We rent cleaning robots by the week to offices, hotels and clinics. Hirers run them into furniture, drive them over door sills and return them full of hair.
We need a compact robot vacuum cleaner that works alone on dry hard floors.

1. We will take 3,000 a year. It is a middle-priced product: sturdy, but not a showpiece.
2. It finds its own way in rooms it has never met, without markers.
3. It cleans at least 150 m² an hour, including the dirt along walls.
4. It gives 20 kPa of suction and holds 1 kg of dirt. For clinics, its exhaust must pass a class H13 filter that works within its rating at every setting.
5. It runs six hours on a charge at its lowest setting.
6. The rigid body fits our van racks: at most 420 mm long, 420 mm wide and 410 mm high. One person carries it, so it weighs at most 12.5 kg when empty of dirt.
7. It crosses door sills of 20 mm, never drives down a stair, and stops driving when someone lifts it.
8. A touch of 15 N on its front or forward flanks stops it. Anyone can also stop it by hand, even if its controller has hung.
9. It charges by itself at our existing stations (25.2 V, 2.5 A). Each has two sprung contacts, 104 mm apart and 50 mm behind the robot's front, that press upward with 5 N each at 22 mm above the floor. The station guides the robot to within 8 mm sideways.
10. Between hires, our staff take out everything that gathers dirt or hair by hand, without tools. They change the batteries with one screwdriver and without opening the casing.

The designer's answer:

**What a hire week asks of it**

1. *Load cases.* I budget 11.3 kg, plus 1 kg of dirt: 121 N. The worst wheel load is a 20 mm sill with all the weight on two tyres, 60 N each. On a 96 mm tyre the lever is √(48² − 28²) = 39 mm, so each wheel needs 2.35 N m.
2. *Pace.* A 204 mm roller at 0.35 m/s covers 0.204 × 0.35 × 3,600 = 257 m²/h. That leaves about 40 % for turns and overlap.

**Stacking dirt, air and energy in a small plan**

3. *A tower, not a low disc.* In a disc 420 mm across and 100 mm high, the dust chamber and its cyclones can't stand above each other. The cleaning head, packs and wheel modules alone take 64,000 of its 139,000 mm². So the packs lie low between the wheel modules, the fan stands above them, and the bin fills the back above the head.
4. *Two packs.* The lowest setting draws about 37 W: electronics 17, fan 9.5, roller 6, wheels 3, side brushes 1.5. One 151 Wh pack lasts 4.1 h; two last 302 / 37 = 8.2 h. Their cells hold 3.5 Ah, as cells of 2.6 Ah would give 224 / 37 = 6.05 h and leave nothing for ageing. The packs sit behind a 2 mm steel cover with four screws.

**Getting over sills and keeping grip**

5. *Swing arms, not fixed axles.* If the belly hangs on an edge, fixed wheels lose grip, and they can't tell that the robot has been lifted. Each gear case is therefore an arm with its pivot 80 mm ahead of the axle. The wheel drops 30 mm, and at full drop the motor presses a microswitch. The spring pulls 36 N at 53 mm from the pivot, so it presses the tyre down with 36 × 53 / 80 = 24 N.
6. *Wheel drive.* A 0.03 N m motor through 4 × 4 × 3.54 = 56.6:1 gives about 1.2 N m after losses, and 2.5 N m at its current limit, against the 2.35 needed. The last nylon pinion then carries 2.5 / 0.023 = 109 N on 7.3 mm of face, about 43 MPa with a form factor of 0.35. Moist nylon yields at about 40 MPa, so this gear needs a wider face or a stronger material, to be worked out and tested. The outer 688 bearing sees 60 × 39.5 / 23 = 103 N from the tyre and up to 116 × 14.7 / 23 = 74 N from the gear, at most 177 N together, well under its static rating of some 600 N.
7. *Nose.* The castor wheel is only 28 mm across, so it can't climb 20 mm. A ribbed wedge ahead of it, rising at 48°, lifts the nose first, and the fork's round bowl, 5 mm off the floor, lifts it on.

**Sweeping, lifting and separating**

8. *Side brushes* reach 119 mm from y = 133 mm, about 65 mm past the body. Their gear motors give 0.15 N m; the bristles are taken to need 0.1.
9. *Roller.* A motor inside the roller would save the belt, but the 36 mm can doesn't fit the 26 mm core. It lies beside the roller and drives it through a 16:60 toothed belt: 0.045 × 3.75 is 0.15 N m after losses.
10. *Floating head.* It trails on two arms, and its skid rollers fall 4 mm and rise 8 mm. The underside slopes at 45° all round, so the head also rides up an edge backwards, but only one of up to 16 mm, where the rear slope ends.
11. *Bin.* Air rises through a 32 mm duct into a bin with clear polycarbonate walls and four cyclones. With a blocked inlet the wall carries 0.02 N/mm². At 3.2 mm that gives about 0.6 × 0.02 × 125² / 3.2² = 18 MPa; 2.5 mm would give 30 MPa and twice the sag.
12. *Filter.* 36 pleats give 0.093 m². At an estimated 10 l/s the air passes at 11 cm/s, twice the usual 5.3 cm/s rating. At full suction that misses the brief, so the filter must grow to at least 0.010 / 0.053 = 0.19 m², and to more if the measured flow is higher. Its pleats then stand 34 × 0.19 / 0.093 = 69 mm high instead of 34 mm, which takes 35 mm of the 45 mm that the racks leave. The fan's housing, the roof, the face and the bin have to be worked out anew around it.

**Stopping in time**

13. *Bumper.* Two posts slide in slots against two springs. It gives 4 mm, and an optical switch trips after 1.5 mm. The slots are wide enough for the bumper to swing when its flank is hit.
14. *Edges.* Six cliff sensors look down. Those in the tyres' tracks sit 106 mm ahead of the axle; braking at 1 m/s² takes 0.35² / 2 = 61 mm. The two ahead of the castor lead its wheel by only 34 mm, which asks for 1.8 m/s². So the controller brakes the wheels at 2.5 m/s², in 25 mm, which leaves 9 mm or 26 ms to react. With dirt aboard that takes 12.3 × 2.5 / 2 × 0.048 = 0.74 N m a wheel, which the motors can give. If dusty floors lack the grip, I set a lower speed, though 150 m²/h takes at least 150 / (0.204 × 3,600) = 0.20 m/s, even without turns.
15. *Stop key.* It drops a transistor latch that holds on the supply of wheels, roller, side brushes and fan, without software.
16. *Finding the way.* A bought lidar on the roof, two cameras, a line laser and distance sensors do this. The screen stands above the lidar on posts, which cost view: about 8 to 9° each, and 32° straight behind for the cable post.

**A casing that lifts off in one piece**

17. The chassis carries everything heavy but the bin, which stands in the casing. A steel plate across the wheel housings holds the main board, and a folded steel frame holds fan and computer. All leads of shell and face end in two 30-pin connectors that mate as the shell comes down; their sockets float by 1.3 mm. Leads to the wheel motors hang free, to follow their 21 mm of swing.

**Making it at 3,000 a year**

- Injection moulding for all plastic bodies: PC-ABS for the chassis, ABS for skins and ducts, PC for the bin's wall and lid and for windows, PA6-GF30 for wheel housings, gear cases, rims and castor fork. It asks for about 1° of draft, thin ribs, and slides for cross holes.
- Acetal and nylon gears are moulded; the brass pinion is hobbed.
- Axles, stem and roller shafts are turned from stainless steel 303.
- Steel plates are laser cut and the frame is bent, with no special dies.
- The roller core, flaps and floor lip are extruded and sawn; tyres, fan mounts and gaiter are moulded rubber; gaskets are die cut.
- Bought: motors, fan, lidar, cameras, screen, packs, filter, bearings, belt, pulleys and fasteners.

**Order of assembly and service**

1. Build wheel modules, castor, head, bumper, fan unit, face and bin aside.
2. Fit contacts, castor, sensors and brush motors to the chassis.
3. Add wheel modules, gaiter, riser and cleaning head.
4. Add arch panels and bumper, then the plate with its board, then the frame.
5. Lower the shell, with lidar, screen and face already in it, and screw it down.
6. Fit packs and cover, then roller, guard, filter, bin and side brushes.

For service, the bin lifts out by its handle and uncovers the filter. Two latches free the roller.

**Check against the brief**

The changes that I ask for here and in points 6 and 12 aren't in the model below yet; all of them hold up its release.

- Volume: suited to these processes. Price: not costed yet; to be done before release. Sturdiness: runs into furniture, at 12.3 × 0.35² / 2 = 0.75 J each, are to be tested.
- Finding its way: to be tested, with the lidar's blind sectors.
- 150 m²/h: 257 before turns and overlap; to be tested in furnished rooms, at the speed that braking allows. Wall edges: met in reach; pick-up to be tested.
- 20 kPa: missed. The fan is rated for just that at 21.6 V, with nothing left for leakage, and gives about 20 × (18 / 21.6)² = 14 kPa at 18 V. A stronger one that holds its speed must replace it; the bin's wall has to be worked out for it, and leakage tested. 1 kg of dirt: to be tested with real dust.
- H13 within rating: missed at full suction; met at the lowest setting by estimate, where 9.5 of the fan's 150 W move about 10 × ∛(9.5 / 150) = 4 l/s, or 4.3 cm/s.
- Six hours: 8.2 h from estimated loads and new packs, and 0.8 × 8.2 = 6.5 h once they have aged to 80 %; to be tested. Full suction lasts about 1.5 h. Even with aged packs the load may grow by 0.8 × 302 / 6 − 37 = 3.3 W, which leaves room for the coil of the stop relay below. The price is a longer charge: at least 14 / 2.5 = 5.6 h, against 4.2 h with cells of 2.6 Ah.
- Size: met, 380 × 373 × 365 mm, or about 400 mm high with the larger filter.
- Mass: not shown; the budget is 11.3 kg against 12.5, and the 3.5 Ah cells add 0.08 kg; to be weighed with the changes. They may add 1.1 kg, but only 0.6 kg at the present current limit, as 13 kg with dirt takes 13 × 9.81 / 2 × 0.039 = 2.5 N m a wheel on a sill, all that the motors give. A safe hold for carrying is missed: the handle lifts only the bin, so the robot is carried by its body. Each side must get a hand grip, so that nobody drops it; its place, and how the shell takes the pull, have to be worked out.
- 20 mm sills: not shown forwards. The motors give only 6 % more than the need, and tyres that meet a sill square need a grip of 39 / 28 = 1.4, more than plain rubber has. A higher current limit, gears that bear it and treads that hook the edge have to be worked out and tested. Missed backwards, where the head takes only 16 mm. The controller therefore crosses sills nose first only. The side brushes' hubs are 15 mm up and the lowest screw heads under the belly 17.6 mm, so both may scrape a narrow sill and must rise above 20 mm.
- Stairs: to be tested, above all on dark floors and for the castor's short lead. Lifting: met, once a wheel has dropped fully.
- 15 N touch: about 5 N ahead and 6 to 12 N on a flank by estimate; to be tested. Missed above the bumper, which ends 70 mm up: the tower doesn't feel a touch. Pressure-sensitive strips that trip below 15 N must cover its front and forward flanks between lenses, sonars and vents, and lie behind the eye window's rim, so that they blind nothing. How they run and trip on the curved shell has to be worked out.
- Hand stop: missed. The key cuts the drives without the controller, but it is small, and unpowered motors don't brake; the roll-out is to be tested. A palm-sized button on each flank of the tower must replace the key, with a relay that shorts the wheel motors. The buttons' seats have to be worked out together with the strips and grips, which share the flanks. On top the larger filter leaves only 10 mm of rack height, and a wall can hide one flank.
- Station: pads 20 mm wide stand 104 mm apart, which leaves 2 mm beyond the 8 mm sideways, but on the way in the station's contacts ride over the pads' screw heads, 2.4 mm high. The screws must move behind the contacts' resting place; docking is to be tested.
- Cleaning without tools: met for bin, filter and roller; missed for the side brushes (one screw each), for the castor wheel and skid rollers (pressed pins) and for the drive wheels (screwed on inside their housings). Snap-on hubs, clip-in axles and a hand release for the drive wheels must replace these. A fit that a hand can undo has to be worked out, and its hold on sills is to be tested.
- Battery change: four screws and one screwdriver, with the casing shut. The screws turn in threaded inserts, as plastic threads would wear. A ribbon tab under each pack's plug draws it off its socket, so that nobody prises it out; the pull that this takes is to be tested.

design.py (build123d, millimetres) builds the pieces and their assembly, and ends with product, the parts list, where each made piece names the folder of its shop programs. Its other words: bodies: what moves as one, the first standing still; joins: how the copies of a body hold; joints: a tree, each at 0 in the pose drawn; stops: copies that meet at the end of a range; couples: gears, screws, belts and cables; followers: pushed along until they touch; rolls: how it runs on the floor; springs: their two ends; cables: drawn only; order: each copy with the way it comes from, and how far; show: about six seconds of the product at work; along: threaded on before the wire is fixed; bends: pressed aside as the other moves; yearly: how many are made in a year; spec: the ratings, loads, sizes and flows of such a product; drives: what moves each axis; tools: tool points with their payload. Part 1 of 5:

FILE: design.py
"""X points forward, y to its left, z up from the floor."""
import math
from bisect import bisect
from functools import cache

from build123d import *


SIDES = (1, -1)


def tan(degrees):
    return math.tan(math.radians(degrees))


def polar(radius, degrees, about=(0, 0)):
    return about[0] + radius * math.cos(math.radians(degrees)), about[1] + radius * math.sin(math.radians(degrees))


def both(points):
    """Points of the left side, and those of the right."""
    return [(p[0], side * p[1], *p[2:]) for side in SIDES for p in points]


# ---------------------------------------------------------------- sizes
LENGTH, WIDTH, HEIGHT = 376, 372, 365
WALL, SHELL_WALL, PANEL_WALL, RIB = 2.5, 4, 3.2, 1.8
DRAFT, RIB_DRAFT = 1, 0.6
MAIN_CORNER, CORNER, ROOT = 1.6, 1.2, 0.7  # radii in inside corners: between thick walls, between walls, and at the roots of ribs and bosses
GAP, SEAM = 0.4, (1, 0.7)  # between covers; width and depth of a moulded groove
BOSS, PILOT, CLEAR = 6.5, 2.3, 3.3  # for 2.9 thread-forming screws
SMALL_BOSS, SMALL_PILOT, SMALL_CLEAR = 5, 1.7, 2.5  # for 2.2 screws

# Shell: height, front, front corner radius, half width at the front, half width at the waist, rear
HULL = [(10, 185, 77, 183, 152, -188.7), (73, 182, 77, 178, 148, -187.3), (93, 175.5, 70, 171, 146.5, -186.9), (107, 160, 57, 158, 145, -186.6), (126, 144, 38, 144, 143, -186.2),
        (150, 133.5, 22, 134, 139.5, -185.5), (193, 125.5, 13, 125.5, 132, -182), (242, 118, 10, 119, 125, -180), (284, 111, 9, 113.5, 118.5, -178), (335, 103, 8, 107, 110.5, -176)]
REAR_RADIUS = 34
ROOF_X, ROOF_Z, ROOF_SLOPE, ROOF_RADIUS, BROW_RADIUS = 8, 332, 8, 26, 3
SKIRT_Z = 72.5
SHELL_FOOT = 39  # lower edge behind the wheels
ARCH = [(149, 64, 0), (122, 106, 50), (66, 128.5, 300), (-16, 158, 50), (-64, 100, 150), (-85.5, 19, 26), (112, 19, 6), (126, 64, 3)]
ARCH_Y, ARCH_CREST, ARCH_SLOPE = 161, 180, 22
ARCH_LIP, LIP_LAND = [(-47, 166, 0), (-42, 168.2, 0), (-4, 160, 100), (100, 171.9, 0), (105, 169, 0)], 0.8  # over the arch's crown the shell's lip ends in a land along this plan
FLARE_STEP, FLARE_REACH, FLARE_BLEND = 1.5, 7.5, 5.5  # the shell swells to a step under the panel; it is half way at the reach
CRADLE = [(-220, 138, 0), (-21, 138, 68), (-2, 250, 300), (0, 360, 0), (-220, 360, 0)]
CRADLE_STEP, FOOT_LIP = (1.5, 3.4), [(3.3, 71), (3.5, 73.7), (13, 76)]  # depth and width of the ledge round the bin; inset and height of the lip over the bumper
VENT, VENT_PITCH, VENT_AT = (14, 4.5), (19, 9.5), (58, 275)
SCOOP_AT, SCOOP_Z, SCOOP_SLOT = (149, 150), 86, (12, 4)

# Arch panel: height, half width, front
PANEL = [(10, 176.8, 184), (72, 176.6, 182.5), (104, 175.3, 178), (138, 171, 171), (160, 166, 166)]
DISC, DISC_Y = 92, 177.8
DASH, DASH_PITCH = (4.5, 1.8), 9
FIRST_DASH = 2.5  # leaves a web over the bumper's lip

# Face. Each contour: half width at top and bottom, top, bottom, radius at top and bottom
RIM = (102.5, 126.5, 315.5, 89.5, 30, 26)
RIM_WIDTH, SILL_FOOT = 3.5, (123, SKIRT_Z)
VALLEY = (96.5, 108.5, 295.5, 103.5, 22, 21)
VALLEY_X = [(100, 121), (130, 120), (168, 116), (216, 108), (300, 93)]
BEZEL_FOOT, BEZEL_TOP, EYE = (82, 82, 236, 108, 24, 22), (77.5, 77.5, 224, 112.5, 21, 20), (74.5, 74.5, 220.5, 116, 18, 18)
BEZEL_X, EYE_X, EYE_THICK = 128, 126, 2
EYE_GATE = (8, 4)  # pocket of the face, behind the gate at the window's lower edge
CAMERA_AT, CAMERA_X, CAMERA_D = (56, 294), 108, 18
CAMERA_SEAT, CAMERA_EARS = 85, (14, -5)
SONAR_AT, SONAR_X, SONAR_D = (92.5, 168.5), 127, 16
SILL_SLOT = [(103, 77.5, 1), (92, 87.5, 12)]
SILL_GATE = (85.2, 2.4)  # height and diameter of the gate's pad on the window's back
FACE_SCREWS, FACE_SEAT, FACE_PEGS, FACE_FOOT = both([(86, 83)]), 303, both([(166, 51.5)]), 73.3  # it hangs on two spigots of the roof, and its foot stands on two pegs
SPIGOT, PEG = (BOSS + 0.1, 1.6), (5, 3.5, 7)  # a spigot's seat and its depth; a peg's diameter, straight and whole height
SHELL_SLOT, FACE_SLOT = 1.5, 0.6  # of each pair of seats the left is round; the right is longer by this, as two mouldings shrink differently

# Deck, pod and screen head
DECK = [(7, 48, 5), (97, 34, 0)]
DECK_Z, LIDAR_AT, LIDAR_DISH = 333.5, (58, 0), (50, 0.5)
POSTS = [(89, 30), (26, 39)]
POD_X, POD_HALF, POD_FOOT, POD_SHOULDER = 107.5, 33.5, 266.5, (5, 8)  # the shoulder's bevel: across and down
POD_SCREWS, POD_SEAT = [(-18, 287), (18, 287)], (92.3, 99)
LIDAR_SCREWS, LIDAR_SEAT = both([(LIDAR_AT[0], 23.5)]), 325
HEAD_X, HEAD_SIZE, HEAD_Z, HEAD_SEAM = 63, (97, 172), 346, 356.5
SCREEN, SCREEN_NOTCH, MICROPHONE_Y = (62, 107), (114, 0.7), 53
KEYS_AT, KEYS = (56, -65), (42, 10)

# Bumper: its section is (inset, height)
BUMPER_RADIUS, BUMPER_END, BUMPER_Z, BUMPER_TAPER = 83, -11, 49, 2
LEG_ANGLE = 0.65  # by which each leg spreads
BUMPER_FACE = [(4.9, 27.3), (2.2, 30.7), (2, 32.4), (0.3, 34.8), (0, 37), (0.1, 51.5), (1.3, 63.3), (2, 64.3), (1.6, 65.1), (4.6, 70.5)]
BUMPER_BACK = [(6.4, 28.9), (4.4, 31.8), (4.1, 34.3), (2.5, 37.4), (2.6, 51.3), (3.9, 64.3), (6.3, 68.8)]
HOOK, HOOK_AT, HOOK_Y, BRIDGE_Y = (10, 5.4, 2.4), (-9, 44.4), 183.68, 181.1  # width, reach and thickness, then place
CORNER_WINDOW, SIDE_WINDOW = (100, 174.5, 37.5, 51.5), (124, 141, 42, 63)
BUMPER_CORNER = (LENGTH / 2 - BUMPER_RADIUS, WIDTH / 2 - BUMPER_TAPER - BUMPER_RADIUS * (1 - tan(LEG_ANGLE)))
RANGER, RANGER_LENSES, LIGHT_SEAL, RANGER_POCKET = (14, 6, 6), 5, (1, 3.2), (4, 1.2)  # the seal's thickness and holes; the pocket's depth and wall
RANGER_SEATS = [(10, 2.9, 44.5, 0), (70, 3.4, 52.5, 90)]  # on the backs of the corner and the side window: heading, inset, height and roll

# Bin: height, rear, half width, corner radius
BIN = [(140, -183, 140.5, 36), (270, -139, 120, 30)]
LID_TOP, LID_SLOPE, LID_RADIUS, LID_WELL, WELL_Z = 317, 4, 26, 60.2, 306
HANDLE_PIVOT, HANDLE_REAR, HANDLE_HALF, HANDLE_BAR, HANDLE_THICK = (-30, 311.5), -132, 60, 21, 10.6
HANDLE_PIN = (4, 28)  # ISO 8741: its hole has the nominal size, H11, and only the crests of its grooves grip

# Running gear
AXLE, WHEEL_D, WHEEL_Y = (-14, 48), 96, (135, 160)
BRUSH_AT, BRUSH_RADIUS, BRUSH_TURN = (116, 133), 119, -14
CASTOR_X = 139
CASTOR_TRAIL, CASTOR_WHEEL, CASTOR_TOP = 9, (28, 18.4), 34
CASTOR_HEEL = 20  # behind the wheel the bowl is open up to here
STEM, CASTOR_BEARINGS = (34, 30.5), (46, 57)  # foot and length, heights
KEEL, KEEL_HALF, KEEL_RIBS = [(171, 12.5), (183, 25.6), (183, 26.3)], 16.5, (-14.7, -5, 5, 14.7)  # a ribbed wedge that lifts the nose over a 25 mm edge

# Chassis
BELLY, FLOOR, FENCE = 23, 26, 38
CHASSIS_NOSE, CHASSIS_HALF, STEP_X, PLATFORM, PLATFORM_HALF, CHASSIS_TAIL = 174, 158.5, -71, (89, 93), 140, -181
NOSE = [(92, CHASSIS_HALF, 0), (CHASSIS_NOSE, CHASSIS_HALF, 52), (CHASSIS_NOSE, -CHASSIS_HALF, 52), (92, -CHASSIS_HALF, 0)]
PACK, PACK_AT, BAY_TOP = (116, 72, 40), (41, 38), 65
PACK_HUMP, PACK_SOCKET, PACK_PAD, ROLLER_LEAD_HOLE = (20, 8), (16, 24), (70, 50, 3), (-84, 41)  # the cells fill the case; receptacle and protection board lie in a hump over its rear end
PACK_PLUG, SOCKET_ROOF = (PACK_AT[0] - PACK[0] / 2 + PACK_HUMP[0] / 2, PACK_AT[1]), BAY_TOP + PACK_HUMP[1]
FLOOR_RIBS = [((101, 22), (113, 16.5), FENCE), ((101, 66), (160, 82), FENCE), ((99, 73.5), (113, 118), 35), ((-72, 94), (-50, 94), FENCE)]  # ends and top
BRUSH_SEAT, BUMPER_SPRING, CONTACT_TAB = 36, (13, 0.8), (4.8, 12)
COVER_SCREWS, COVER_THICK = both([(0, 84.5), (92, 84.5)]), 2  # it carries the packs when the robot drops off an edge, and slides over that edge
HOUSING_SCREWS = [(-40, 90), (70, 90), (86.5, 110)]
SHELL_FRONT_SCREWS, SHELL_REAR_SCREWS = both([(159, 130)]), both([(-160, 112), (-92, 118)])
GUIDE_Y, GUIDE_Z, GUIDE_X, SPRING_SEAT, BUMPER_TRAVEL = 88, 46, (159, 168), 185.3, 4
BUMPER_SWING, BUMPER_SWAY = 0.8, 3.2  # a push on a flank swings it about its hooks by this angle, onto the arch panel; its posts go sideways by this much
KEEPER_AT, KEEPER_Z, KEEPER, TONGUE = (156, 110), 53.5, (6, 3.2, 4), (19, 2.8)  # a sleeve in the window of each tongue keeps the bumper in
FLAG_AT, FLAG, FLAG_GAP = (160, 66), (9, 2, 5.5), 1.5  # the beam; the flag's width, thickness and height over the switch's foot; its travel to the beam
SWITCH_EAR, SWITCH_PEG, CLIFF_EAR, CLIFF_PEG, SENSOR_PEG = 16, 2, 10, 5.6, 1.8  # screw and peg behind each sensor's middle, and the peg's diameter
CLIFF_AT = [(164, 38, 0), (92, 152, 90)]  # x, y, heading: ahead of the castor and in the track of each tyre
TAIL_CLIFF_AT, TAIL_CLIFF_Z, TAIL_LEAD_HOLE = (-179, 110), 54.5, (-173, 102)  # behind the skid rollers
CONTACT_AT, CONTACT = (140, 52), (26, 20, 0.8)

# Lift switch, from its data sheet
MICROSWITCH_HX = -8.6  # lever's hinge along x
MICROSWITCH_HY = 7.6  # lever's hinge above the mounting holes
MICROSWITCH_REACH = 16  # lever's length from its hinge
MICROSWITCH_LIFT = 12.5  # lever's slope at rest
MICROSWITCH_WIDE = 3.6  # lever width
MICROSWITCH_ROLLER = 0  # roller diameter, 0 for a plain lever
MICROSWITCH_RISE = 0  # roller's axis above the lever
MICROSWITCH_L = 19.8  # case length
MICROSWITCH_H = 10.2  # case height
MICROSWITCH_T = 6.4  # case thickness
MICROSWITCH_BELOW = 2.9  # mounting holes above the case's foot
MICROSWITCH_PITCH = 9.5  # between the mounting holes
MICROSWITCH_HOLE = 2.35  # mounting hole
MICROSWITCH_PX = -2.5  # plunger from the middle, along x
MICROSWITCH_PD = 2  # plunger diameter
MICROSWITCH_TX = [-8, 0.8, 8]  # terminals along x
MICROSWITCH_TERM_W = 3.2  # terminal width
MICROSWITCH_TERM_L = 6.4  # terminal length
MICROSWITCH_TERM_T = 0.5  # terminal thickness
MICROSWITCH_EYE = 1.6  # hole in the terminal, 0 for none

# Wheel drive. Each stage: module, pinion, wheel
STAGES, SHIFT = [(0.6, 13, 52), (0.8, 13, 52), (1, 13, 46)], 0.3
TRAIN_ANGLE, PIVOT, DROP = 45, (66, 52), 22
CENTRES = [m * (a + b) / 2 for m, a, b in STAGES]
SECOND_AT, FIRST_AT, MOTOR_AT = (polar(sum(CENTRES[k:]), TRAIN_ANGLE, AXLE) for k in (2, 1, 0))
CASE_Y, CASE_SEAM, COVER_Y = 102, 126, 131
CASE_CIRCLES = [(*AXLE, 28), (*PIVOT, 9), (*MOTOR_AT, 21)]
CASE_SCREWS = [(-29, 74.5), (12.5, 109), (30, 41), (53, 72)]
GEAR_Y = (105.6, 111.3, 119)  # where the three wheels begin
BEARING_Y = (105.5, 128.5)
PINION_BORE, GEAR_BORE, PIVOT_Y = (3.2, 1.27), 3.1, (99.45, 161.55)  # the arm has 0.5 of end float in its housing
GEAR_PIN_Y, PINION_WIDTH, RIM_D, TREADS = 103.2, 6, 82, 32
AXLE_END, AXLE_FLAT, SEAT_D, SEAT_FLAT = 153, 3, 11, 4.1
WHEEL_TAPER, WHEEL_GRIP = (AXLE_END - WHEEL_Y[0] - 1) * tan(RIB_DRAFT), 0.02  # the screw draws the rim onto a taper, so that the flats have no backlash
BEARING_SEAT, PIN_HOLE, PIN_HEAD_Y, PIN_LENGTH = 15.92, 6.1, 164.25, 70
HOUSING_Y, HOUSING_TOP, HOUSING_DRAFT = (96.5, 164.5), 126.5, 0.7
SPRING_PEG, SPRING_ANCHOR, SPRING_Y, SPRING_D, SPRING_WIRE = (40, 106), (-35, 108), 147, 9, 1.2
PANEL_SCREWS = [(54, 42), (-4, 42)]
PANEL_SEAT = 169
MOTOR_D, MOTOR_LENGTH, MOTOR_HOLES, MOTOR_SHAFT, MOTOR_FLAT = 36, 57, 25, 3.17, 1.25
LEVER_PRESS = 9  # with the wheel fully down, the motor presses the lever midway between switching and its stop
LEVER_SLOPE = MICROSWITCH_LIFT - LEVER_PRESS
DROPPED_MOTOR = polar(math.dist(MOTOR_AT, PIVOT), math.degrees(math.atan2(MOTOR_AT[1] - PIVOT[1], MOTOR_AT[0] - PIVOT[0])) + DROP, PIVOT)
LEVER_AT = polar(14, 90 + LEVER_SLOPE, polar(-MOTOR_D / 2 - 0.15, LEVER_SLOPE, DROPPED_MOTOR))
LIFT_SWITCH, LIFT_SWITCH_Y = (LEVER_AT[0] - MICROSWITCH_HY, LEVER_AT[1] + MICROSWITCH_HX), HOUSING_Y[0] - 5.5

# Frame, boards and fan
PLATE_Z, PLATE_THICK, FRAME_THICK = 136, 2, 1.5
PLATE, CLINCH_HOLE = (-22, 92, 124), 4.2
SHELF_HALF, FOOT_END, FAN_HOLE = 78, 107, 64
FRAME_WAY, WING_WAY = (63, 161), ((48, 170), 25)  # for cables, and for the fan's air
PLATE_SCREWS, FOOT_SCREWS = both([(-14, 117), (38, 117)]), both([(20, 99), (74, 99)])
FRAME_X, FRAME_HALF, FRAME_TOP = (8, 89.5), 85, 263.5
BOARD, BOARD_AT, BOARD_Z, BOARD_HOLES = (100, 150), (34, 0), 144, (90, 140)
REAR_SOCKETS = {"left wheel": 55, "left pack": 36, "roller": 20, "thermistors": 7, "rear sensors": -14, "right pack": -36, "right wheel": -55}
FRONT_SOCKETS = {"left sensors": 52, "left brush": 36.5, "left contact": 27, "lift switches": 14, "computer": 0, "eyes": -15, "right contact": -27, "right brush": -36.5, "right sensors": -52}
SOCKET_Z, EYE_SOCKET = BOARD_Z + 5, (-15, -14)
TOP_SOCKETS = {"fan": (50, 0), "left sonar": (48, 66), "right sonar": (48, -66), "left shell": (32, 66), "right shell": (32, -66), "main switch": (16.75, 66), "keys": (14, -66)}
COMPUTER_SCREWS = [(y, z) for y in (-44, 44) for z in (172, 228)]
EYE_BOARD, EYE_BOARD_AT, EYE_HOLES, EYE_PITCH, DOT_PITCH = (132, 40), (116.8, 172), (124, 32), 80, 4.7
SPEAKER_AT, ANTENNA_X = (48, 228), 14
FILTER_Z, FILTER, FILTER_X, SQUEEZE = 286, (96, 38, 42), 0.3, 0.3  # foam is squeezed by this share
FILTER_FLANGE, FILTER_FRAME, PLEATS, FLANGE_GASKET, FAN_WALL = (104, 46, 2), 2, 36, 3, 3.2  # 36 pleats of 2 x 38 x 34 are 0.093 m2 of media
FILTER_MOUTH = FILTER_X + FILTER_FLANGE[2] + FLANGE_GASKET * (1 - SQUEEZE)
FILTER_CATCH, FILTER_PLAY, GRILLE_PITCH = (12, 48.6), 0.3, 7
FAN_AT, FAN_D, FAN_Z = (50, 0), 50, (194, 260)
FAN_SCREWS = both([(16, 54.7), (66, 46.5)])
SWITCH_AT, REED_AT = (60, 112), (-95, -50)
REED_OFFSET = 8  # the bin's magnet lies over the end of a blade, as a reed is blind at its middle
HEAD_SCREWS = both([(34, 68), (92, 68)])
POST_SEAT, CABLE_POST, CABLE_SLOT = 315.5, (32, 0), (5.4, 11)  # the slot passes a plug
DRAWER_AT, DRAWER, DRAWER_EARS, DRAWER_Z = (42, 68), (26, 9), 19, 298  # two connectors that mate as the shell comes down
DRAWER_FLOAT = 1.3  # of each socket in the frame, to every side
DRAWER_WINDOW = [size - 0.6 + 2 * DRAWER_FLOAT for size in DRAWER]

ROLLER_AT, ROLLER_BITE, ROLLER_HALF, CORE_D = (-132, 26), 1.5, 102, 26  # flaps and bristles reach past the skid rollers by the bite
ROLLER_D, MOUTH = 2 * (ROLLER_AT[1] + ROLLER_BITE), 44
CHAMBER_R, CHAMBER_Y = ROLLER_D / 2 + 2, (-114.5, 105.5)  # longer on the right, where the roller slides off its drive shaft
MODULE_PLAN, SOLE_Z = (-173, -79, 143), 3
SOLE_FLAT, RAMP = (-159, -100, 133.5), 45  # rear, front and half width of the underside; the slope that rises from it all round
HEAD_PIVOT, ARM_Y, ARM, FLOAT = (-34, 32), 68, 12, (-2, 3.75)  # the head trails on two arms; over these angles its skid rollers fall 4 and rise 8
HEAD_PIN, HEAD_REST, HEAD_STOP_Y = (6, 26), -66, 95
CAP, CAP_SCREW = (-70, -24, 17, 3), (-47, 12)  # rear, front, half width, thickness
PULLEYS, BELT_PITCH, BELT_CENTRES, BELT_Y = (16, 60), 2, 52.1, 122  # fixed centres for a belt of 92 teeth
BELT_ANGLE, PULLEY_HUBS = 45, ((5.5, -1.3, -5.5), (6, -1.3, -5.5))  # each hub: radius, root, end
ROLLER_MOTOR_AT, ROLLER_MOTOR_Y, BELT_ROOM = polar(BELT_CENTRES, BELT_ANGLE, ROLLER_AT), 111, (117.5, 130.6)
BULKHEAD, MOTOR_SADDLES, MOTOR_PILOT = 3.6, (57.5, 86), 13.1  # thickness at its foot; y of the ribs in which the motor lies
SOLE_SCREWS = [*both([(-89, 45), (-89, 104)]), (-144, 113.3), (-113, -129)]
GUARD_Y, GUARD_TAIL, LEDGE_X, LATCH_AT, LATCH = (-117, 108), (-145.2, -123.8, -132), -104.2, (-167.6, 60), (16, 1.6, 0.8)  # latch: width, thickness, barb
LATCH_TAPER = 3.5  # the lean of a latch's edges, along which the mould shuts
BELT_COVER_SCREWS = [(-165, 125)]
SKID_AT, SKID, SKID_PIN, SKID_HOOD = (-153.5, 127.5), (12, 9), 16, (0.6, 1.5)  # each runs in a closed hood: its play and its wall
FLAP, CORE_BORE, STUB_SEAT, FLOOR_LIP = (2.6, 1.2), 5.2, (8, 22), (4.5, 1.2)
END_CAP, END_PEG, FELT = (40, 9.5, 2.5), (3.8, 6, 10), (10.4, 6.9, 2)  # outside, hole and thickness; a peg's diameter, length and circle
DRIVE_Y, DRIVE_SQUARE, DRIVE_FLAT = 106, (5, 10), (2, 9.5, 16)  # collar; across flats and length; height, start and end
DRIVE_BEARINGS, IDLE_BEARING, ROLLER_SLIDE = (110, 134.2), -118, 9
GAITER, GAITER_Z = (64, 52, 1.5), (80, 106)  # flange outside, inside and thickness; collar's foot and crest
INLET_GASKET, FILTER_GASKET = (44, 33, 4), (84, 26, 5)
INLET_AT, DUCT = (-120, 0), 32

# Inside the bin
BIN_WALL, BIN_GAP, BIN_SEAM, SNOUT = 3.2, 2, BIN[1][0], 46  # the wall bears the fan's 20 kPa when the inlet is blocked
BIN_FLANGE_X, BIN_LAP, BIN_EDGE = -80, (-48, 8), (1.8, 4.5)  # the wall stands in a groove to here; the inner tongue's front end and height; the outer rim's thickness and height
BIN_RIBS, BIN_POSTS, BIN_POST = (15, 9), both([(-155, 74)]), (12, 165)  # ribs on the wall's foot: number and height; posts under its gussets: diameter and top
BIN_FLOOR, TRAY_TOP = CRADLE[0][1] + BIN_GAP, BIN_SEAM + BIN_WALL
BIN_SEAL, MAGNETS, MAGNET_X = 2, [(side * 72, 281) for side in SIDES], -1.45
TRAY_BEAD = (9, 16, 1.2)  # on the separator's tray: inset at the rear and at the sides, and height
BIN_GATE, LID_GATE, GATE_RELIEF = (16, 8), 7, 0.7  # y and width of the wall's gate; width of the lid's; the room that is left round a gate's vestige
BIN_RIM = BIN_SEAM - BIN_SEAL * (1 - SQUEEZE)
BLOCKS = both([(-122, 78)])
BAFFLE_Z, CYCLONE_X, CYCLONE_PITCH, CYCLONE_D, SHROUD = 215, -66, 35, 30, (50, 152, 20)
CYCLONES = [(CYCLONE_X, (k - 1.5) * CYCLONE_PITCH) for k in range(4)]
CYCLONE_SCREWS, LID_SCREWS, CUP_GASKET = both([(CYCLONE_X, 83)]), both([(-120, 50), (-16, 54)]), (6, 3)
CATCH_TAB = (11, 30)  # length and flare of the tab for the finger
CATCH, REAR_CATCH_Z = (15, 37, 2), 253
CATCH_AT, LID_SEAT, BIN_RESTS = (-19, 252), 291, both([(-168, 60), (-100, 100)])

# ---------------------------------------------------------------- features
CUT, KEEP = Mode.SUBTRACT, Mode.INTERSECT
ALONG_X = Plane.YZ  # sketch in y, z
ALONG_Y = Plane(origin=(0, 0, 0), x_dir=(1, 0, 0), z_dir=(0, -1, 0))  # sketch in x, z; heights are -y


def oblong(x0, x1, y0, y1, r=0):
    return [(x0, y0, r), (x1, y0, r), (x1, y1, r), (x0, y1, r)]


def centred(x, y, length, width, r=0):
    return oblong(x - length / 2, x + length / 2, y - width / 2, y + width / 2, r)


def symmetric(corners):
    """A whole outline from the corners of its half with y > 0."""
    return corners + [(x, -y, r) for x, y, r in reversed(corners)]


def upright(corners):
    """A whole outline in y, z from the corners of its left half."""
    return corners + [(-y, z, r) for y, z, r in reversed(corners)]


def outline(corners, grow=0.0, height=0.0):
    """A closed wire through corners (x, y, radius), offset outward by grow."""
    spots = [Vector(x, y, height) for x, y, _ in corners]
    sense = math.copysign(1, sum(a.X * b.Y - b.X * a.Y for a, b in zip(spots, spots[1:] + spots[:1])))
    turns = []
    for k, (spot, (_, _, r)) in enumerate(zip(spots, corners)):
        come, go = (spot - spots[k - 1]).normalized(), (spots[(k + 1) % len(spots)] - spot).normalized()
        angle = math.atan2(come.cross(go).Z, come.dot(go))
        out = Vector(come.Y + go.Y, -come.X - go.X).normalized() * sense
        spot = spot + out * (grow / math.cos(angle / 2))
        convex = math.copysign(1, angle * sense)
        r = max(r + convex * grow, 0.3) if r else 0
        run = r * abs(math.tan(angle / 2))
        turns.append((spot - come * run, spot - out * (convex * r * (1 / math.cos(angle / 2) - 1)), spot + go * run, r))
    edges = []
    for (a, mid, b, r), after in zip(turns, turns[1:] + turns[:1]):
        edges += [Edge.make_three_point_arc(a, mid, b)] if r else []
        edges.append(Edge.make_line(b, after[0]))
    return Wire(edges)


def stack(corners, levels, on=Plane.XY):
    """An outline carried through levels (height, offset): drafts, chamfers and steps."""
    return Solid.make_loft([on * outline(corners, grow, height) for height, grow in levels], ruled=True)


def pad(corners, start, end, draft=DRAFT, grow=0.0, on=Plane.XY):
    """An outline extruded from start to end; it narrows toward end by the draft."""
    if not draft:
        return Solid.extrude(Face(on * outline(corners, grow, start)), on.z_dir * (end - start))
    return stack(corners, [(start, grow), (end, grow - abs(end - start) * tan(draft))], on)


def box(x0, x1, y0, y1, z0, z1):
    return pad(oblong(x0, x1, y0, y1), z0, z1, 0)


def turned(profile, at=(0, 0), on=Plane.XY):
    """A profile of (radius, height) revolved about the plane's normal through at."""
    face = Face(Wire.make_polygon([(r, 0, h) for r, h in profile]))
    return on * (Pos(*at[:2]) * Solid.revolve(face, 360, Axis.Z))


def post(at, d, start, end, draft=DRAFT, on=Plane.XY):
    """A round boss or hole, d across at start; it narrows toward end by the draft."""
    return turned([(0, start), (d / 2, start), (d / 2 - abs(end - start) * tan(draft), end), (0, end)], at, on)


def rod(at, d, start, end, on=Plane.XY):
    return post(at, d, start, end, 0, on)


def rib(a, b, root, tip, thick=RIB, on=Plane.XY):
    """A drafted rib from point a to point b that stands on root and ends at tip."""
    across = Vector(a[1] - b[1], b[0] - a[0]).normalized() * (thick / 2)
    return pad([(p[0] + s * across.X, p[1] + s * across.Y, 0) for p, s in ((a, 1), (b, 1), (b, -1), (a, -1))], root, tip, RIB_DRAFT, on=on)


def boss(at, root, tip, d=BOSS, on=Plane.XY):
    """A screw boss, d across at its tip."""
    return post(at, d, tip, root, -RIB_DRAFT, on)


def pilot(at, mouth, floor, d=PILOT, on=Plane.XY):
    """The hole in which a screw forms its thread."""
    return post(at, d + 0.05, mouth + math.copysign(0.01, mouth - floor), floor, RIB_DRAFT, on)


def left_to_right(shape):
    return shape.mirror(Plane.XZ)


def inside_corners(part):
    """The edges in which two faces of a part meet in a sharp inside corner."""
    seen, found = {}, ShapeList()
    for face, edge in ((face, edge) for face in part.faces() for edge in face.edges()):
        if (first := seen.setdefault(edge, face)) is not face:
            a, b = first.normal_at(edge @ 0.5), face.normal_at(edge @ 0.5)
            found += [edge] * (a.get_angle(b) > 40 and a.cross(b).dot(edge % 0.5) > 0)
    return found


def blend(body, features, radius=ROOT, foot=None):
    """Adds features to a body, and rounds the inside corners that they make with it. With a foot, the rounds start at that height and run on up the walls they meet."""
    add(features)
    corners = inside_corners(body.part) if foot is None else inside_corners(body.part).filter_by_position(Axis.Z, foot - 0.01, foot + 0.01)
    fillet([edge for edge in corners if any(feature.distance_to(edge @ 0.5) < 1e-3 for feature in features)], radius)


def domed(shape, radius, along=(0, 0, 1)):
    """A shape with the edges of its far end rounded."""
    return shape.fillet(radius, shape.faces().sort_by(Axis((0, 0, 0), along))[-1].edges())


def read(table, x):
    """The row of a table at x, on curves through its rows that never overshoot them."""
    k = min(max(bisect([row[0] for row in table], x) - 1, 0), len(table) - 2)
    rate = lambda i, c: (table[i + 1][c] - table[i][c]) / (table[i + 1][0] - table[i][0])

    def slope(i, c):
        p, q = rate(max(i - 1, 0), c), rate(min(i, len(table) - 2), c)
        return 2 * p * q / (p + q) if p * q > 0 else 0

    h = table[k + 1][0] - table[k][0]
    t = min(max((x - table[k][0]) / h, 0), 1)
    return [(1 + 2 * t) * (1 - t) ** 2 * table[k][c] + t * (1 - t) ** 2 * h * slope(k, c) + t * t * (3 - 2 * t) * table[k + 1][c] + t * t * (t - 1) * h * slope(k + 1, c)
            for c in range(1, len(table[0]))]


def ease(x, start, end):
    t = min(max((x - start) / (end - start), 0), 1)
    return t * t * (3 - 2 * t)


def curve(points):
    return Edge.make_spline(points, parameters=list(range(len(points)))) if len(points) > 2 else Edge.make_line(*points)


def ring(runs):
    """A closed wire from the runs of points of its left half; the first and last run cross the middle."""
    flip = lambda run: [Vector(p.X, -p.Y, p.Z) for p in reversed(run)]
    first, *sides, last = runs
    across = [flip(first)[:-1] + first if len(first) > 2 else [flip(first)[0], first[-1]], last + flip(last)[1:] if len(last) > 2 else [last[0], flip(last)[-1]]]
    return Wire([curve(run) for run in (across[0], *sides, across[1], *map(flip, reversed(sides)))])


def around(circles):
    """The corners of a taut line round circles (x, y, radius), taken anticlockwise."""
    lines = []
    for (ax, ay, ar), (bx, by, br) in zip(circles, circles[1:] + circles[:1]):
        angle = math.atan2(by - ay, bx - ax) - math.acos((ar - br) / math.hypot(bx - ax, by - ay))
        lines.append((math.cos(angle), math.sin(angle), ax * math.cos(angle) + ay * math.sin(angle) + ar))
    return [((c * e - f * b) / (a * e - b * d), (a * f - c * d) / (a * e - b * d), circle[2]) for (a, b, c), (d, e, f), circle in zip(lines[-1:] + lines, lines, circles)]


def tube(at, outside, inside, start, end, on=Plane.XY):
    return turned([(inside / 2, start), (outside / 2, start), (outside / 2, end), (inside / 2, end)], at, on)


def across(profile, y0, y1):
    """A side profile (x, z, radius) extruded from y0 to y1."""
    return pad(profile, -y0, -y1, 0, on=ALONG_Y)


def d_shaft(d, flat_at, start, end):
    """A round with one flat, which faces +x."""
    return rod((0, 0), d, start, end) - box(flat_at, d, -d, d, start - 1, end + 1)


def d_hole(d, flat_at, tight, mouth, flats=1):
    """The moulded hole for a round with one flat or two: it has its sizes at tight and opens toward mouth."""
    return post((0, 0), d, tight, mouth, -RIB_DRAFT) & pad(oblong(-flat_at if flats == 2 else -d, flat_at, -d, d), tight, mouth, -RIB_DRAFT)


def teeth(module, count, shift, start, end, turn=0.0):
    """A spur gear with 20 degree involute teeth and backlash; a tooth points along +x, or turn pitches from it."""
    pitch, base = module * count / 2, module * count / 2 * math.cos(math.radians(20))
    tip, root = pitch + module * (1 + shift), pitch - module * (1.25 - shift)
    involute = lambda r: math.sqrt(max((r / base) ** 2 - 1, 0)) - math.acos(min(base / r, 1))
    half = lambda r: math.degrees((math.pi / 2 + 2 * shift * tan(20) - 0.08) / count + involute(pitch) - involute(r))
    edges = []
    for k in range(count):
        middle = 360 * (k + turn) / count
        rise, fall = ([Vector(*polar(r, middle + way * half(r)), start) for r in (root, (max(root, base) + tip) / 2, tip)] for way in (-1, 1))
        edges += [Edge.make_three_point_arc(*rise), Edge.make_line(rise[2], fall[2]), Edge.make_three_point_arc(*fall[::-1]),
                  Edge.make_line(fall[0], Vector(*polar(root, middle + 360 / count - half(root)), start))]
    return Solid.extrude(Face(Wire(edges)), (0, 0, end - start))


# ---------------------------------------------------------------- the outer shape
def roof(x):
    return ROOF_Z - (x - ROOF_X) * tan(ROOF_SLOPE)


def arch_opening(foot):
    """The arch, with both its ends run on down to foot."""
    return [(a[0] + (b[0] - a[0]) * (foot - a[1]) / (b[1] - a[1]), foot, 0) for a, b in ((ARCH[4], ARCH[5]), (ARCH[1], ARCH[0]))] + ARCH[1:5]


@cache
def arch_line():
    """Points round the closed outline of the arch, with both its ends run on down below the floor."""
    wire = outline(arch_opening(-16))
    return [(p.X, p.Y) for p in (wire @ (k / 240) for k in range(241))]


def flare(x, z):
    """The share by which the shell has swollen out to the wheel arch."""
    nearest, inside = 1e9, False
    for (ax, az), (bx, bz) in zip(arch_line(), arch_line()[1:]):
        inside ^= (az > z) != (bz > z) and x < ax + (z - az) * (bx - ax) / (bz - az)
        if az > -11:
            t = min(max(((x - ax) * (bx - ax) + (z - az) * (bz - az)) / ((bx - ax) ** 2 + (bz - az) ** 2), 0), 1)
            nearest = min(nearest, math.hypot(x - ax - t * (bx - ax), z - az - t * (bz - az)))
    return 1 / (1 + math.exp(((-nearest if inside else nearest) - FLARE_REACH) / FLARE_BLEND))


def hull_section(level, turn=0):
    """Runs of points round the shell's left half: front, corner, side, corner, rear. turn: degrees into the roof's rounding."""
    rise, fall = math.sin(math.radians(turn)), 1 - math.cos(math.radians(turn))
    z = level + ROOF_RADIUS * rise
    front, r, nose, waist, rear = read(HULL, z)
    front, nose, waist = front - BROW_RADIUS * fall, nose - ROOF_RADIUS * fall, waist - ROOF_RADIUS * fall
    half = lambda x: waist + (nose - waist) * ease(x, -30, front - r)
    side = [front - r + (rear + REAR_RADIUS - front + r) * k / 44 for k in range(45)]
    runs = [[(front, 0), (front, nose - r)], [polar(r, 15 * k, (front - r, nose - r)) for k in range(7)],
            [(x, half(x)) for x in side],
            [polar(REAR_RADIUS, 90 + 15 * k, (rear + REAR_RADIUS, waist - REAR_RADIUS)) for k in range(7)], [(rear, waist - REAR_RADIUS), (rear, 0)]]
    tilt = ease(level, 200, ROOF_Z - ROOF_RADIUS)
    swell = lambda x: (read(PANEL, z)[0] - FLARE_STEP - half(x)) * flare(x, z)
    return [[Vector(x, y + (swell(x) if y and z < 230 else 0), z + tilt * (roof(x) - ROOF_Z)) for x, y in run] for run in runs]


@cache
def hull_sections():
    shoulder = ROOF_Z - ROOF_RADIUS
    levels = [*range(14, 188, 6), 189, 198, 209, 222, 237, 252, 267, 280, 291, 299]
    return [hull_section(z) for z in levels] + [hull_section(shoulder, turn) for turn in range(0, 91, 15)][:-1] + [hull_section(shoulder, 86)]


@cache
def hull(wall=0):
    """The shell's whole body, or the room inside a wall."""
    sections = hull_sections()
    if wall:
        rooms = []
        for k, section in enumerate(sections):
            below, above = sections[max(k - 1, 0)], sections[min(k + 1, len(sections) - 1)]
            runs = [[p - (run[min(i + 1, len(run) - 1)] - run[max(i - 1, 0)]).cross(above[j][i] - below[j][i]).normalized() * wall for i, p in enumerate(run)] for j, run in enumerate(section)]
            for j in (1, 3):  # the corners end where the straights do
                runs[j][0], runs[j][-1] = runs[j - 1][-1], runs[j + 1][0]
            rooms.append(runs)
        rooms[0] = [[Vector(p.X, p.Y, 10) for p in run] for run in rooms[0]]
        # toward the roof the room's ends come down to its ceiling with the sides
        for k in range(-6, 0):
            drop = rooms[k][2][20].Z - roof(rooms[k][2][20].X)
            rooms[k] = [[Vector(p.X, p.Y, roof(p.X) + drop) for p in run] for run in rooms[k]]
        sections = rooms
    return Solid.make_loft([ring(section) for section in sections])


def hull_front(y, z):
    """The x of the shell's front at y, z."""
    level = z
    for _ in range(3):
        front, r, nose, _, _ = read(HULL, level)
        level = z - ease(level, 200, ROOF_Z - ROOF_RADIUS) * (roof(front) - ROOF_Z)
    return front - r + math.sqrt(r * r - min(max(abs(y) - nose + r, 0), 0.9 * r) ** 2)


def contour(sizes, depth, grow=0.0, sill=False, relief=0.0):
    """A rounded trapezium of the face, laid on x = depth(y, z). sill: its foot runs out over the sill; relief widens the cheeks."""
    top_half, foot_half, top, foot, top_r, foot_r = sizes
    lean = math.degrees(math.atan2(foot_half - top_half, top - foot))
    upper = (top_half - top_r * tan(45 - lean / 2), top - top_r)
    lower = (foot_half - foot_r * tan(45 + lean / 2), foot + foot_r)
    arc = lambda centre, r, a, b: [polar(r + grow, a + (b - a) * k / 4, centre) for k in range(5)]
    line = lambda a, b, n: [(a[0] + (b[0] - a[0]) * k / n, a[1] + (b[1] - a[1]) * k / n) for k in range(n + 1)]
    brow, cheek, chin = arc(upper, top_r, 90, lean), arc(lower, foot_r, lean, -45), arc(lower, foot_r, -45, -90)
    if sill:
        cheek = [(y + relief * k / 4, z) for k, (y, z) in enumerate(cheek)]
        chin = line(cheek[-1], (SILL_FOOT[0] + grow, SILL_FOOT[1] - grow), 4)
    runs = [line((0, brow[0][1]), brow[0], 1), brow, line(brow[-1], cheek[0], 12), cheek, chin, line(chin[-1], (0, chin[-1][1]), 8)]
    return ring([[Vector(depth(y, z), y, z) for y, z in run] for run in runs])


def seam(sizes, depth):
    """The contours of a fine groove in the face."""
    return [contour(sizes, behind(depth, deep), grow) for grow, deep in ((-SEAM[0] / 2, 0), (0, SEAM[1]), (SEAM[0] / 2, 0))]


def flat(x):
    return lambda y, z: x


def behind(depth, by):
    return lambda y, z: depth(y, z) - by


def valley_depth(y, z):
    return read(VALLEY_X, z)[0]


def bezel_depth(y, z):
    return BEZEL_X - 4 - 3 * (z - BEZEL_FOOT[3]) / (BEZEL_FOOT[2] - BEZEL_FOOT[3])


def brow_depth(z):
    low, high = (BEZEL_FOOT[2], bezel_depth(0, BEZEL_FOOT[2])), (VALLEY[2], valley_depth(0, VALLEY[2]))
    return low[1] + (high[1] - low[1]) * (z - low[0]) / (high[0] - low[0])


def eye_board_holes():
    return [(i * EYE_HOLES[0] / 2, EYE_BOARD_AT[1] + j * EYE_HOLES[1] / 2) for i in SIDES for j in SIDES]


def camera_screws():
    return [(side * CAMERA_AT[0] + way * CAMERA_EARS[0], CAMERA_AT[1] + CAMERA_EARS[1]) for side in SIDES for way in SIDES]


def drawer_screws():
    return both([(DRAWER_AT[0] + way * DRAWER_EARS, DRAWER_AT[1]) for way in SIDES])


def cable_slot():
    return centred(*CABLE_POST, *CABLE_SLOT, 2.5)


def arch_prism(start, end, grow=0.0, corners=ARCH):
    """The arch between two values of y; its rim slopes."""
    return stack(corners, [(-y, grow - (min(y, ARCH_CREST) - ARCH_Y) * tan(ARCH_SLOPE) - (y - ARCH_Y) * tan(DRAFT)) for y in (start, ARCH_CREST, end)], ALONG_Y)


def scoop(grow=0.0):
    """The hollow over the left front corner, from which a distance sensor looks out."""
    plan = [(-grow, -10 - grow, 0), (30, -56 - grow, 0), (30, 56 + grow, 0), (-grow, 10 + grow, 0)]
    return Pos(*SCOOP_AT) * Rot(0, 0, 45) * pad(plan, SCOOP_Z - grow, SCOOP_Z + 30, -3)


def shell_side_holes():
    """Vents and sensor slot of the left side."""
    vents = [pad(centred(VENT_AT[0] + VENT_PITCH[0] * i, VENT_AT[1] + VENT_PITCH[1] * j - 2 * i, *VENT, 2), -135, -108, 1, 0.3, ALONG_Y) for i in (-0.5, 0.5) for j in (-1, 0, 1)]
    return [*vents, pad(centred(SCOOP_AT[0], SCOOP_Z + 8, *SCOOP_SLOT, 1), -175, -136, 0.6, 0.3, ALONG_Y)]


def shell_rear_holes():
    """Window of the filter, holes of the magnets and of the main switch."""
    return [*(post(at, 10.2, -4, 4, RIB_DRAFT, ALONG_X) for at in MAGNETS), pad(centred(0, FILTER_Z, *FILTER_FLANGE[:2], 3), -12, 6, 1, 1.2, ALONG_X), pad(centred(*SWITCH_AT, 19.4, 13.1, 0.5), -192, -180, 0.6, 0.1, ALONG_X)]


@cache
def shell_blank():
    """The shell as cavity and core form it."""
    cradle = lambda grow: pad(CRADLE, -230, 230, 0, grow, ALONG_Y)
    scoops = lambda grow: [scoop(grow), left_to_right(scoop(grow))]
    with BuildPart() as room:
        add(hull(SHELL_WALL))
        add([cradle(SHELL_WALL), *scoops(WALL)], mode=CUT)
    with BuildPart() as shell:
        add(hull())
        add([cradle(0), cradle(CRADLE_STEP[1]) - hull(CRADLE_STEP[0]), *scoops(0)], mode=CUT)
        add(Solid.make_loft([bumper_line(inset, z) for inset, z in FOOT_LIP], ruled=True) & box(ARCH[0][0] - 30, 200, -200, 200, 0, 100))
        land = arch_prism(ARCH_Y - 3, 190, GAP + LIP_LAND, arch_opening(0)) & pad([*ARCH_LIP, (ARCH_LIP[-1][0], 150, 0), (ARCH_LIP[0][0], 150, 0)], 100, 160, 0.6, 0.4)
        add([land, left_to_right(land)])
        add(room.part, mode=CUT)
        # openings: wheel arches, lower edge, face
        opening = arch_prism(ARCH_Y - 1, 240, GAP, arch_opening(0))
        add([opening, left_to_right(opening)], mode=CUT)
        foot = [(-200, 0), (-200, SHELL_FOOT), (-125, SHELL_FOOT), (-80, SHELL_FOOT + 7), (-40, SHELL_FOOT + 7), (-30, SKIRT_Z), (200, SKIRT_Z), (200, 0)]
        add(pad([(*p, 0) for p in foot], -250, 250, 0, on=ALONG_Y), mode=CUT)
        mouth = [contour(RIM, behind(hull_front, back), GAP + 0.02 * back, True, max(0.7 * back, 0)) for back in (9, -0.5, -9)]
        add(Solid.make_loft([contour(RIM, flat(80), -12, True), *mouth, contour(RIM, flat(200), -2, True)], ruled=True), mode=CUT)
        # seats of the deck's screws, ways for lidar, cable and pod
        for at in both(POSTS):
            add(boss(at, roof(at[0]) - 1.5, POST_SEAT, 7.5) - above_roof(-1))
            add(post(at, CLEAR, POST_SEAT - 1, ROOF_Z + 5, -RIB_DRAFT), mode=CUT)
        add([pad(centred(*LIDAR_AT, 42, 58, 3), 335, 310, -3), pad(oblong(CABLE_POST[0] - 3.2, LIDAR_AT[0], -6, 6, 2), 335, 320, -3), pad(oblong(DECK[1][0] + 1, 115, -POD_HALF - 1.8, POD_HALF + 1.8), 330, 305, -3)], mode=CUT)
        # posts for the two connectors and for the face
        add([boss(at, roof(at[0]) - 1.5, DRAWER_Z) - above_roof(-1) for at in drawer_screws()] + [boss(at, roof(at[0]) - 2, FACE_SEAT) for at in FACE_SCREWS])
        add([pilot(at, DRAWER_Z, DRAWER_Z + 21) for at in drawer_screws()] + [pilot(at, FACE_SEAT, FACE_SEAT + 13) for at in FACE_SCREWS], mode=CUT)
        # cradle floor: screw wells, pegs and rests for the bin, hole for the riser
        floor = CRADLE[0][1]
        add([post(at, 12, PLATFORM[1] + 9, floor - 1, -DRAFT) for at in SHELL_REAR_SCREWS] + [pad(centred(*at, 20, 24, 5), floor - 1, floor + 22, 3) for at in BLOCKS])
        add([post(at, 7.5, PLATFORM[1] + 9 + WALL, floor + 1, -DRAFT) for at in SHELL_REAR_SCREWS] + [rod(at, CLEAR, PLATFORM[1], floor) for at in SHELL_REAR_SCREWS], mode=CUT)
        add([pad(centred(*at, 20, 24, 5), floor - 4, floor + 19.5, 3, -2.2) for at in BLOCKS] + [post(INLET_AT, 50, floor - 4, floor + 1, -3)], mode=CUT)
        add([post(at, 6, floor - 0.5, BIN_FLOOR, 10) for at in BIN_RESTS])
        add([boss(at, 115, SKIRT_Z) & hull(SHELL_WALL / 2) for at in SHELL_FRONT_SCREWS])
        add([pilot(at, SKIRT_Z, SKIRT_Z + 12) for at in SHELL_FRONT_SCREWS], mode=CUT)
    return shell.part

def make_shell():
    with BuildPart() as shell:
        add(shell_blank())
        add([*shell_side_holes(), *map(left_to_right, shell_side_holes()), *shell_rear_holes()], mode=CUT)
    return shell.part


def panel_body(wall=0):
    sections = []
    for z in range(12, 161, 12):
        half, front = read(PANEL, z)
        sections.append(outline([(-120, 60, 0), (front, 60, 0), (front, half, 77), (-120, half, 0)], -wall, z))
    return Solid.make_loft(sections)


def dashes():
    """Exhaust slots along the panel's rim."""
    path, slots = outline(ARCH), []
    for k in range(2, 26):
        at, way = path @ (k * DASH_PITCH / path.length), path % (k * DASH_PITCH / path.length)
        long = FIRST_DASH if k == 2 else DASH[0]
        at += Vector(-way.Y, way.X) * ((read(PANEL, at.Y - 6)[0] - ARCH_Y) * tan(ARCH_SLOPE) + 1.8)
        slots.append(ALONG_Y * (Pos(at.X, at.Y) * Rot(0, 0, math.degrees(math.atan2(way.Y, way.X))) * pad(centred((DASH[0] - long) / 2, 0, long, DASH[1]), -155, -182, -DRAFT, -0.15)))
    return slots


@cache
def make_arch_panel_left():
    with BuildPart() as room:
        add(panel_body(PANEL_WALL))
        add(arch_prism(150, 190, -WALL - 0.3), mode=KEEP)
    with BuildPart() as panel:
        add(panel_body())
        add(arch_prism(ARCH_Y, 190), mode=KEEP)
        disc = turned([(0, -174.6), (DISC / 2 + 9, -174.6), (DISC / 2, -DISC_Y), (0, -DISC_Y)], AXLE, ALONG_Y)
        add(disc & arch_prism(170, 185, -0.8))
        add(turned([(0, 0.8 - DISC_Y), (26, 0.8 - DISC_Y), (28, -1 - DISC_Y), (0, -1 - DISC_Y)], (BUMPER_END, BUMPER_Z), ALONG_Y), mode=CUT)
        add(room.part, mode=CUT)
        add(dashes(), mode=CUT)
        # the rim keeps clear of the bumper's lip and the wheel housing
        add([pad(oblong(124, 170, 50, SKIRT_Z - 0.5), -150, -190, -DRAFT, on=ALONG_Y), pad(oblong(-74, -56, 15, 37), -HOUSING_Y[1] - 0.6, -150, -DRAFT, on=ALONG_Y)], mode=CUT)
        # a bridge in which the hook of the bumper's leg slides
        x, z = HOOK_AT
        add(pad(centred(x - 9, z, 6, HOOK[0] + 4.8), -176.5, -BRIDGE_Y - 2, on=ALONG_Y))
        add(pad(centred(x - 9.5, z, 15, HOOK[0] + 0.6), -BRIDGE_Y, -170, -DRAFT, on=ALONG_Y), mode=CUT)
        # screw wells, hidden by the bumper
        seat = PANEL_SEAT
        add([post(at, 11, -seat, -174.6, -DRAFT, ALONG_Y) for at in PANEL_SCREWS])
        add([hole for at in PANEL_SCREWS for hole in (post(at, 6.6, -seat - WALL, -181, -DRAFT, ALONG_Y), rod(at, CLEAR, 1 - seat, -175, ALONG_Y))], mode=CUT)
    return panel.part


def make_arch_panel_right():
    return left_to_right(make_arch_panel_left())


def lug(grow, x):
    """The flat that carries the left sonar."""
    y, z = SONAR_AT
    return pad([(y - 12, z - 9, 10), (y + 22, z - 19, 0), (y + 19, z + 19, 0), (y - 12, z + 9, 10)], x, 100, -4, grow, ALONG_X)


@cache
def face_blank():
    rim_depth = behind(hull_front, 0.6)
    front = [contour(EYE, flat(EYE_X - EYE_THICK), 0.1), contour(EYE, flat(BEZEL_X - 1), 0.3), contour(BEZEL_TOP, flat(BEZEL_X)), *seam(BEZEL_FOOT, bezel_depth),
             *seam(VALLEY, valley_depth), contour(RIM, rim_depth, -RIM_WIDTH), contour(RIM, hull_front, 0, True), contour(RIM, behind(hull_front, 6), 0.12, True), contour(RIM, flat(70), 1, True)]
    back = [contour(EYE, flat(EYE_X - EYE_THICK - 2.3), 1), contour(BEZEL_FOOT, behind(bezel_depth, PANEL_WALL), -1.2), contour(VALLEY, behind(valley_depth, PANEL_WALL), 2),
            contour(RIM, behind(hull_front, 3), 2 - RIM_WIDTH), contour(RIM, behind(hull_front, 2.8), 1.5, True), contour(RIM, flat(60), 6, True)]
    barrel = lambda side, profile: turned(profile, (side * CAMERA_AT[0], CAMERA_AT[1]), ALONG_X)
    body = Solid.make_loft(front, ruled=True)
    with BuildPart() as face:
        add(body)
        add([lug(0, SONAR_X - 0.6), left_to_right(lug(0, SONAR_X - 0.6))])
        add([barrel(side, [(0, 85), (13, 85), (12.5, CAMERA_X - 8), (CAMERA_D / 2 + 0.5, CAMERA_X), (0, CAMERA_X)]) for side in SIDES])
        add(Solid.make_loft(back, ruled=True), mode=CUT)
        add([lug(-2.2, SONAR_X - 3), left_to_right(lug(-2.2, SONAR_X - 3))], mode=CUT)
        add([barrel(side, [(0, 80), (10.6, 80), (10.2, CAMERA_X - 8), (8.2, CAMERA_X - 3), (8.1, CAMERA_X + 1), (0, CAMERA_X + 1)]) for side in SIDES], mode=CUT)
        add([post((side * SONAR_AT[0], SONAR_AT[1]), SONAR_D + 0.3, SONAR_X - 5, SONAR_X + 2, -DRAFT, ALONG_X) for side in SIDES], mode=CUT)
        add(pad(upright(SILL_SLOT), 172, 186, -8, -1, ALONG_X), mode=CUT)
        # openings for the eyes and the pod, and a pocket for the window's gate
        back_x = EYE_X - EYE_THICK - 2.3
        add([pad(centred(side * EYE_PITCH / 2, EYE_BOARD_AT[1], 44, 24, 3), back_x - 1, EYE_X, -3, on=ALONG_X) for side in SIDES], mode=CUT)
        add(pad(centred(0, EYE[3] + EYE_GATE[1] / 2 + 0.1, *EYE_GATE, 1), EYE_X - EYE_THICK - GATE_RELIEF, EYE_X, -DRAFT, on=ALONG_X), mode=CUT)
        add(pad(oblong(-POD_HALF - 1.8, POD_HALF + 1.8, 296, 325), DECK[1][0] + 1, 115, -DRAFT, on=ALONG_X), mode=CUT)
        # tabs for the roof's spigots and the chassis' pegs
        add([pad(oblong(y - 6, y + 6, FACE_SEAT - WALL, FACE_SEAT + SPIGOT[1]), x - 6, x + 18, -RIB_DRAFT, on=ALONG_X) & Pos(-1.5, 0) * body for x, y in FACE_SCREWS])
        add([pad(oblong(y - 7, y + 7, FACE_FOOT, FACE_FOOT + WALL), x - 7, hull_front(y, FACE_FOOT) - 2, -RIB_DRAFT, on=ALONG_X) for x, y in FACE_PEGS])
        # bosses for the eye board, the cameras and the pod
        for at in eye_board_holes():
            add(boss(at, back_x + 0.5, EYE_BOARD_AT[0] + 1.6, SMALL_BOSS, ALONG_X))
            add(pilot(at, EYE_BOARD_AT[0] + 1.6, EYE_X, SMALL_PILOT, ALONG_X), mode=CUT)
        for at in camera_screws():
            add(boss(at, brow_depth(at[1]) - 1.6, CAMERA_SEAT, SMALL_BOSS, ALONG_X))
            add(pilot(at, CAMERA_SEAT, CAMERA_SEAT + 7.5, SMALL_PILOT, ALONG_X), mode=CUT)
        add([rod(at, 6, *POD_SEAT, ALONG_X) for at in POD_SCREWS])
        add([rod(at, SMALL_CLEAR, 90, 105, ALONG_X) for at in POD_SCREWS], mode=CUT)
    return face.part


def locating_hole(at, d, levels, slot):
    """A hole through levels (height, offset): round on the robot's left, a slot across it on the right."""
    if at[1] < 0:
        return stack(centred(*at, d, d + slot, d / 2 - 0.2), levels)
    return turned([(0, levels[0][0]), *((d / 2 + grow, z) for z, grow in levels), (0, levels[-1][0])], at)


def spigot_seat(at, z, end, slot):
    """The seat of a screw boss on z, with its lead-in, and the screw's hole down to end."""
    d, deep = SPIGOT
    return (locating_hole(at, d, [(z, 0), (z + deep - 0.6, 0.02), (z + deep + 0.8, 0.9)], slot) + locating_hole(at, CLEAR, [(end, 0), (z + 0.5, 0)], slot)).solid()


def face_tab_holes():
    """Those of the upper and of the lower tabs."""
    return ([spigot_seat(at, FACE_SEAT, FACE_SEAT - WALL - 0.5, FACE_SLOT) for at in FACE_SCREWS],
            [locating_hole(at, PEG[0] + 0.1, [(FACE_FOOT - 0.5, 0.06), (FACE_FOOT + WALL + 0.5, 0)], FACE_SLOT) for at in FACE_PEGS])


def make_face_panel():
    with BuildPart() as face:
        add(face_blank())
        add([hole for holes in face_tab_holes() for hole in holes], mode=CUT)
    return face.part


def eye_outline():
    return oblong(-EYE[0], EYE[0], EYE[3], EYE[2], EYE[4])


def make_eye_window():
    with BuildPart() as window:
        add(pad(eye_outline(), EYE_X - EYE_THICK, EYE_X, 2, -0.1, ALONG_X))
    return window.part


def bumper_line(inset, z):
    """The bumper's run at one point of its section; the legs spread toward their ends."""
    front, half, r = LENGTH / 2 - inset, WIDTH / 2 - inset, BUMPER_RADIUS
    corner = half - BUMPER_TAPER
    return outline(symmetric([(-40, half + 0.6, 0), (front, corner, r - inset)]), 0, z)


def bumper_wall():
    """The section, swept from one leg round the front to the other."""
    run = Wire([edge for edge in bumper_line(0, 0).edges() if edge.center().X > BUMPER_END - 20])
    section = Wire.make_polygon([(LENGTH / 2 - inset, 0, z) for inset, z in BUMPER_FACE + BUMPER_BACK[::-1]])
    return Solid.sweep(Face(section), run)


def corner_window(grow=0.0):
    return pad(oblong(*CORNER_WINDOW, 2.5), 195, 135, 0.6, grow + 0.3, ALONG_X)


def side_window(grow=0.0):
    return pad(oblong(*SIDE_WINDOW, 5), -190, -170, 2, grow + 0.3, ALONG_Y)


def side_opening():
    """The side window's hole, and the shallow frame that is sunk round it."""
    skin = Solid.make_loft([bumper_line(0.6 + lean, z) for lean, z in ((0, 30), (0.1, 51.5), (2, 70))], ruled=True)
    return (side_window() + (side_window(2) - skin)).solid()


def leg_end():
    """The flat four-sided pad in which the facets of the left leg end."""
    y = WIDTH / 2 - BUMPER_TAPER + (LENGTH / 2 - BUMPER_END) * tan(LEG_ANGLE)
    return Pos(BUMPER_END, y, BUMPER_Z) * Rot(0, 0, -LEG_ANGLE) * pad([(-26, -16.5, 0), (7, -15.8, 0), (7, 15.8, 0), (-26, 16.5, 0)], 2.3, -0.3, 20, on=ALONG_Y)
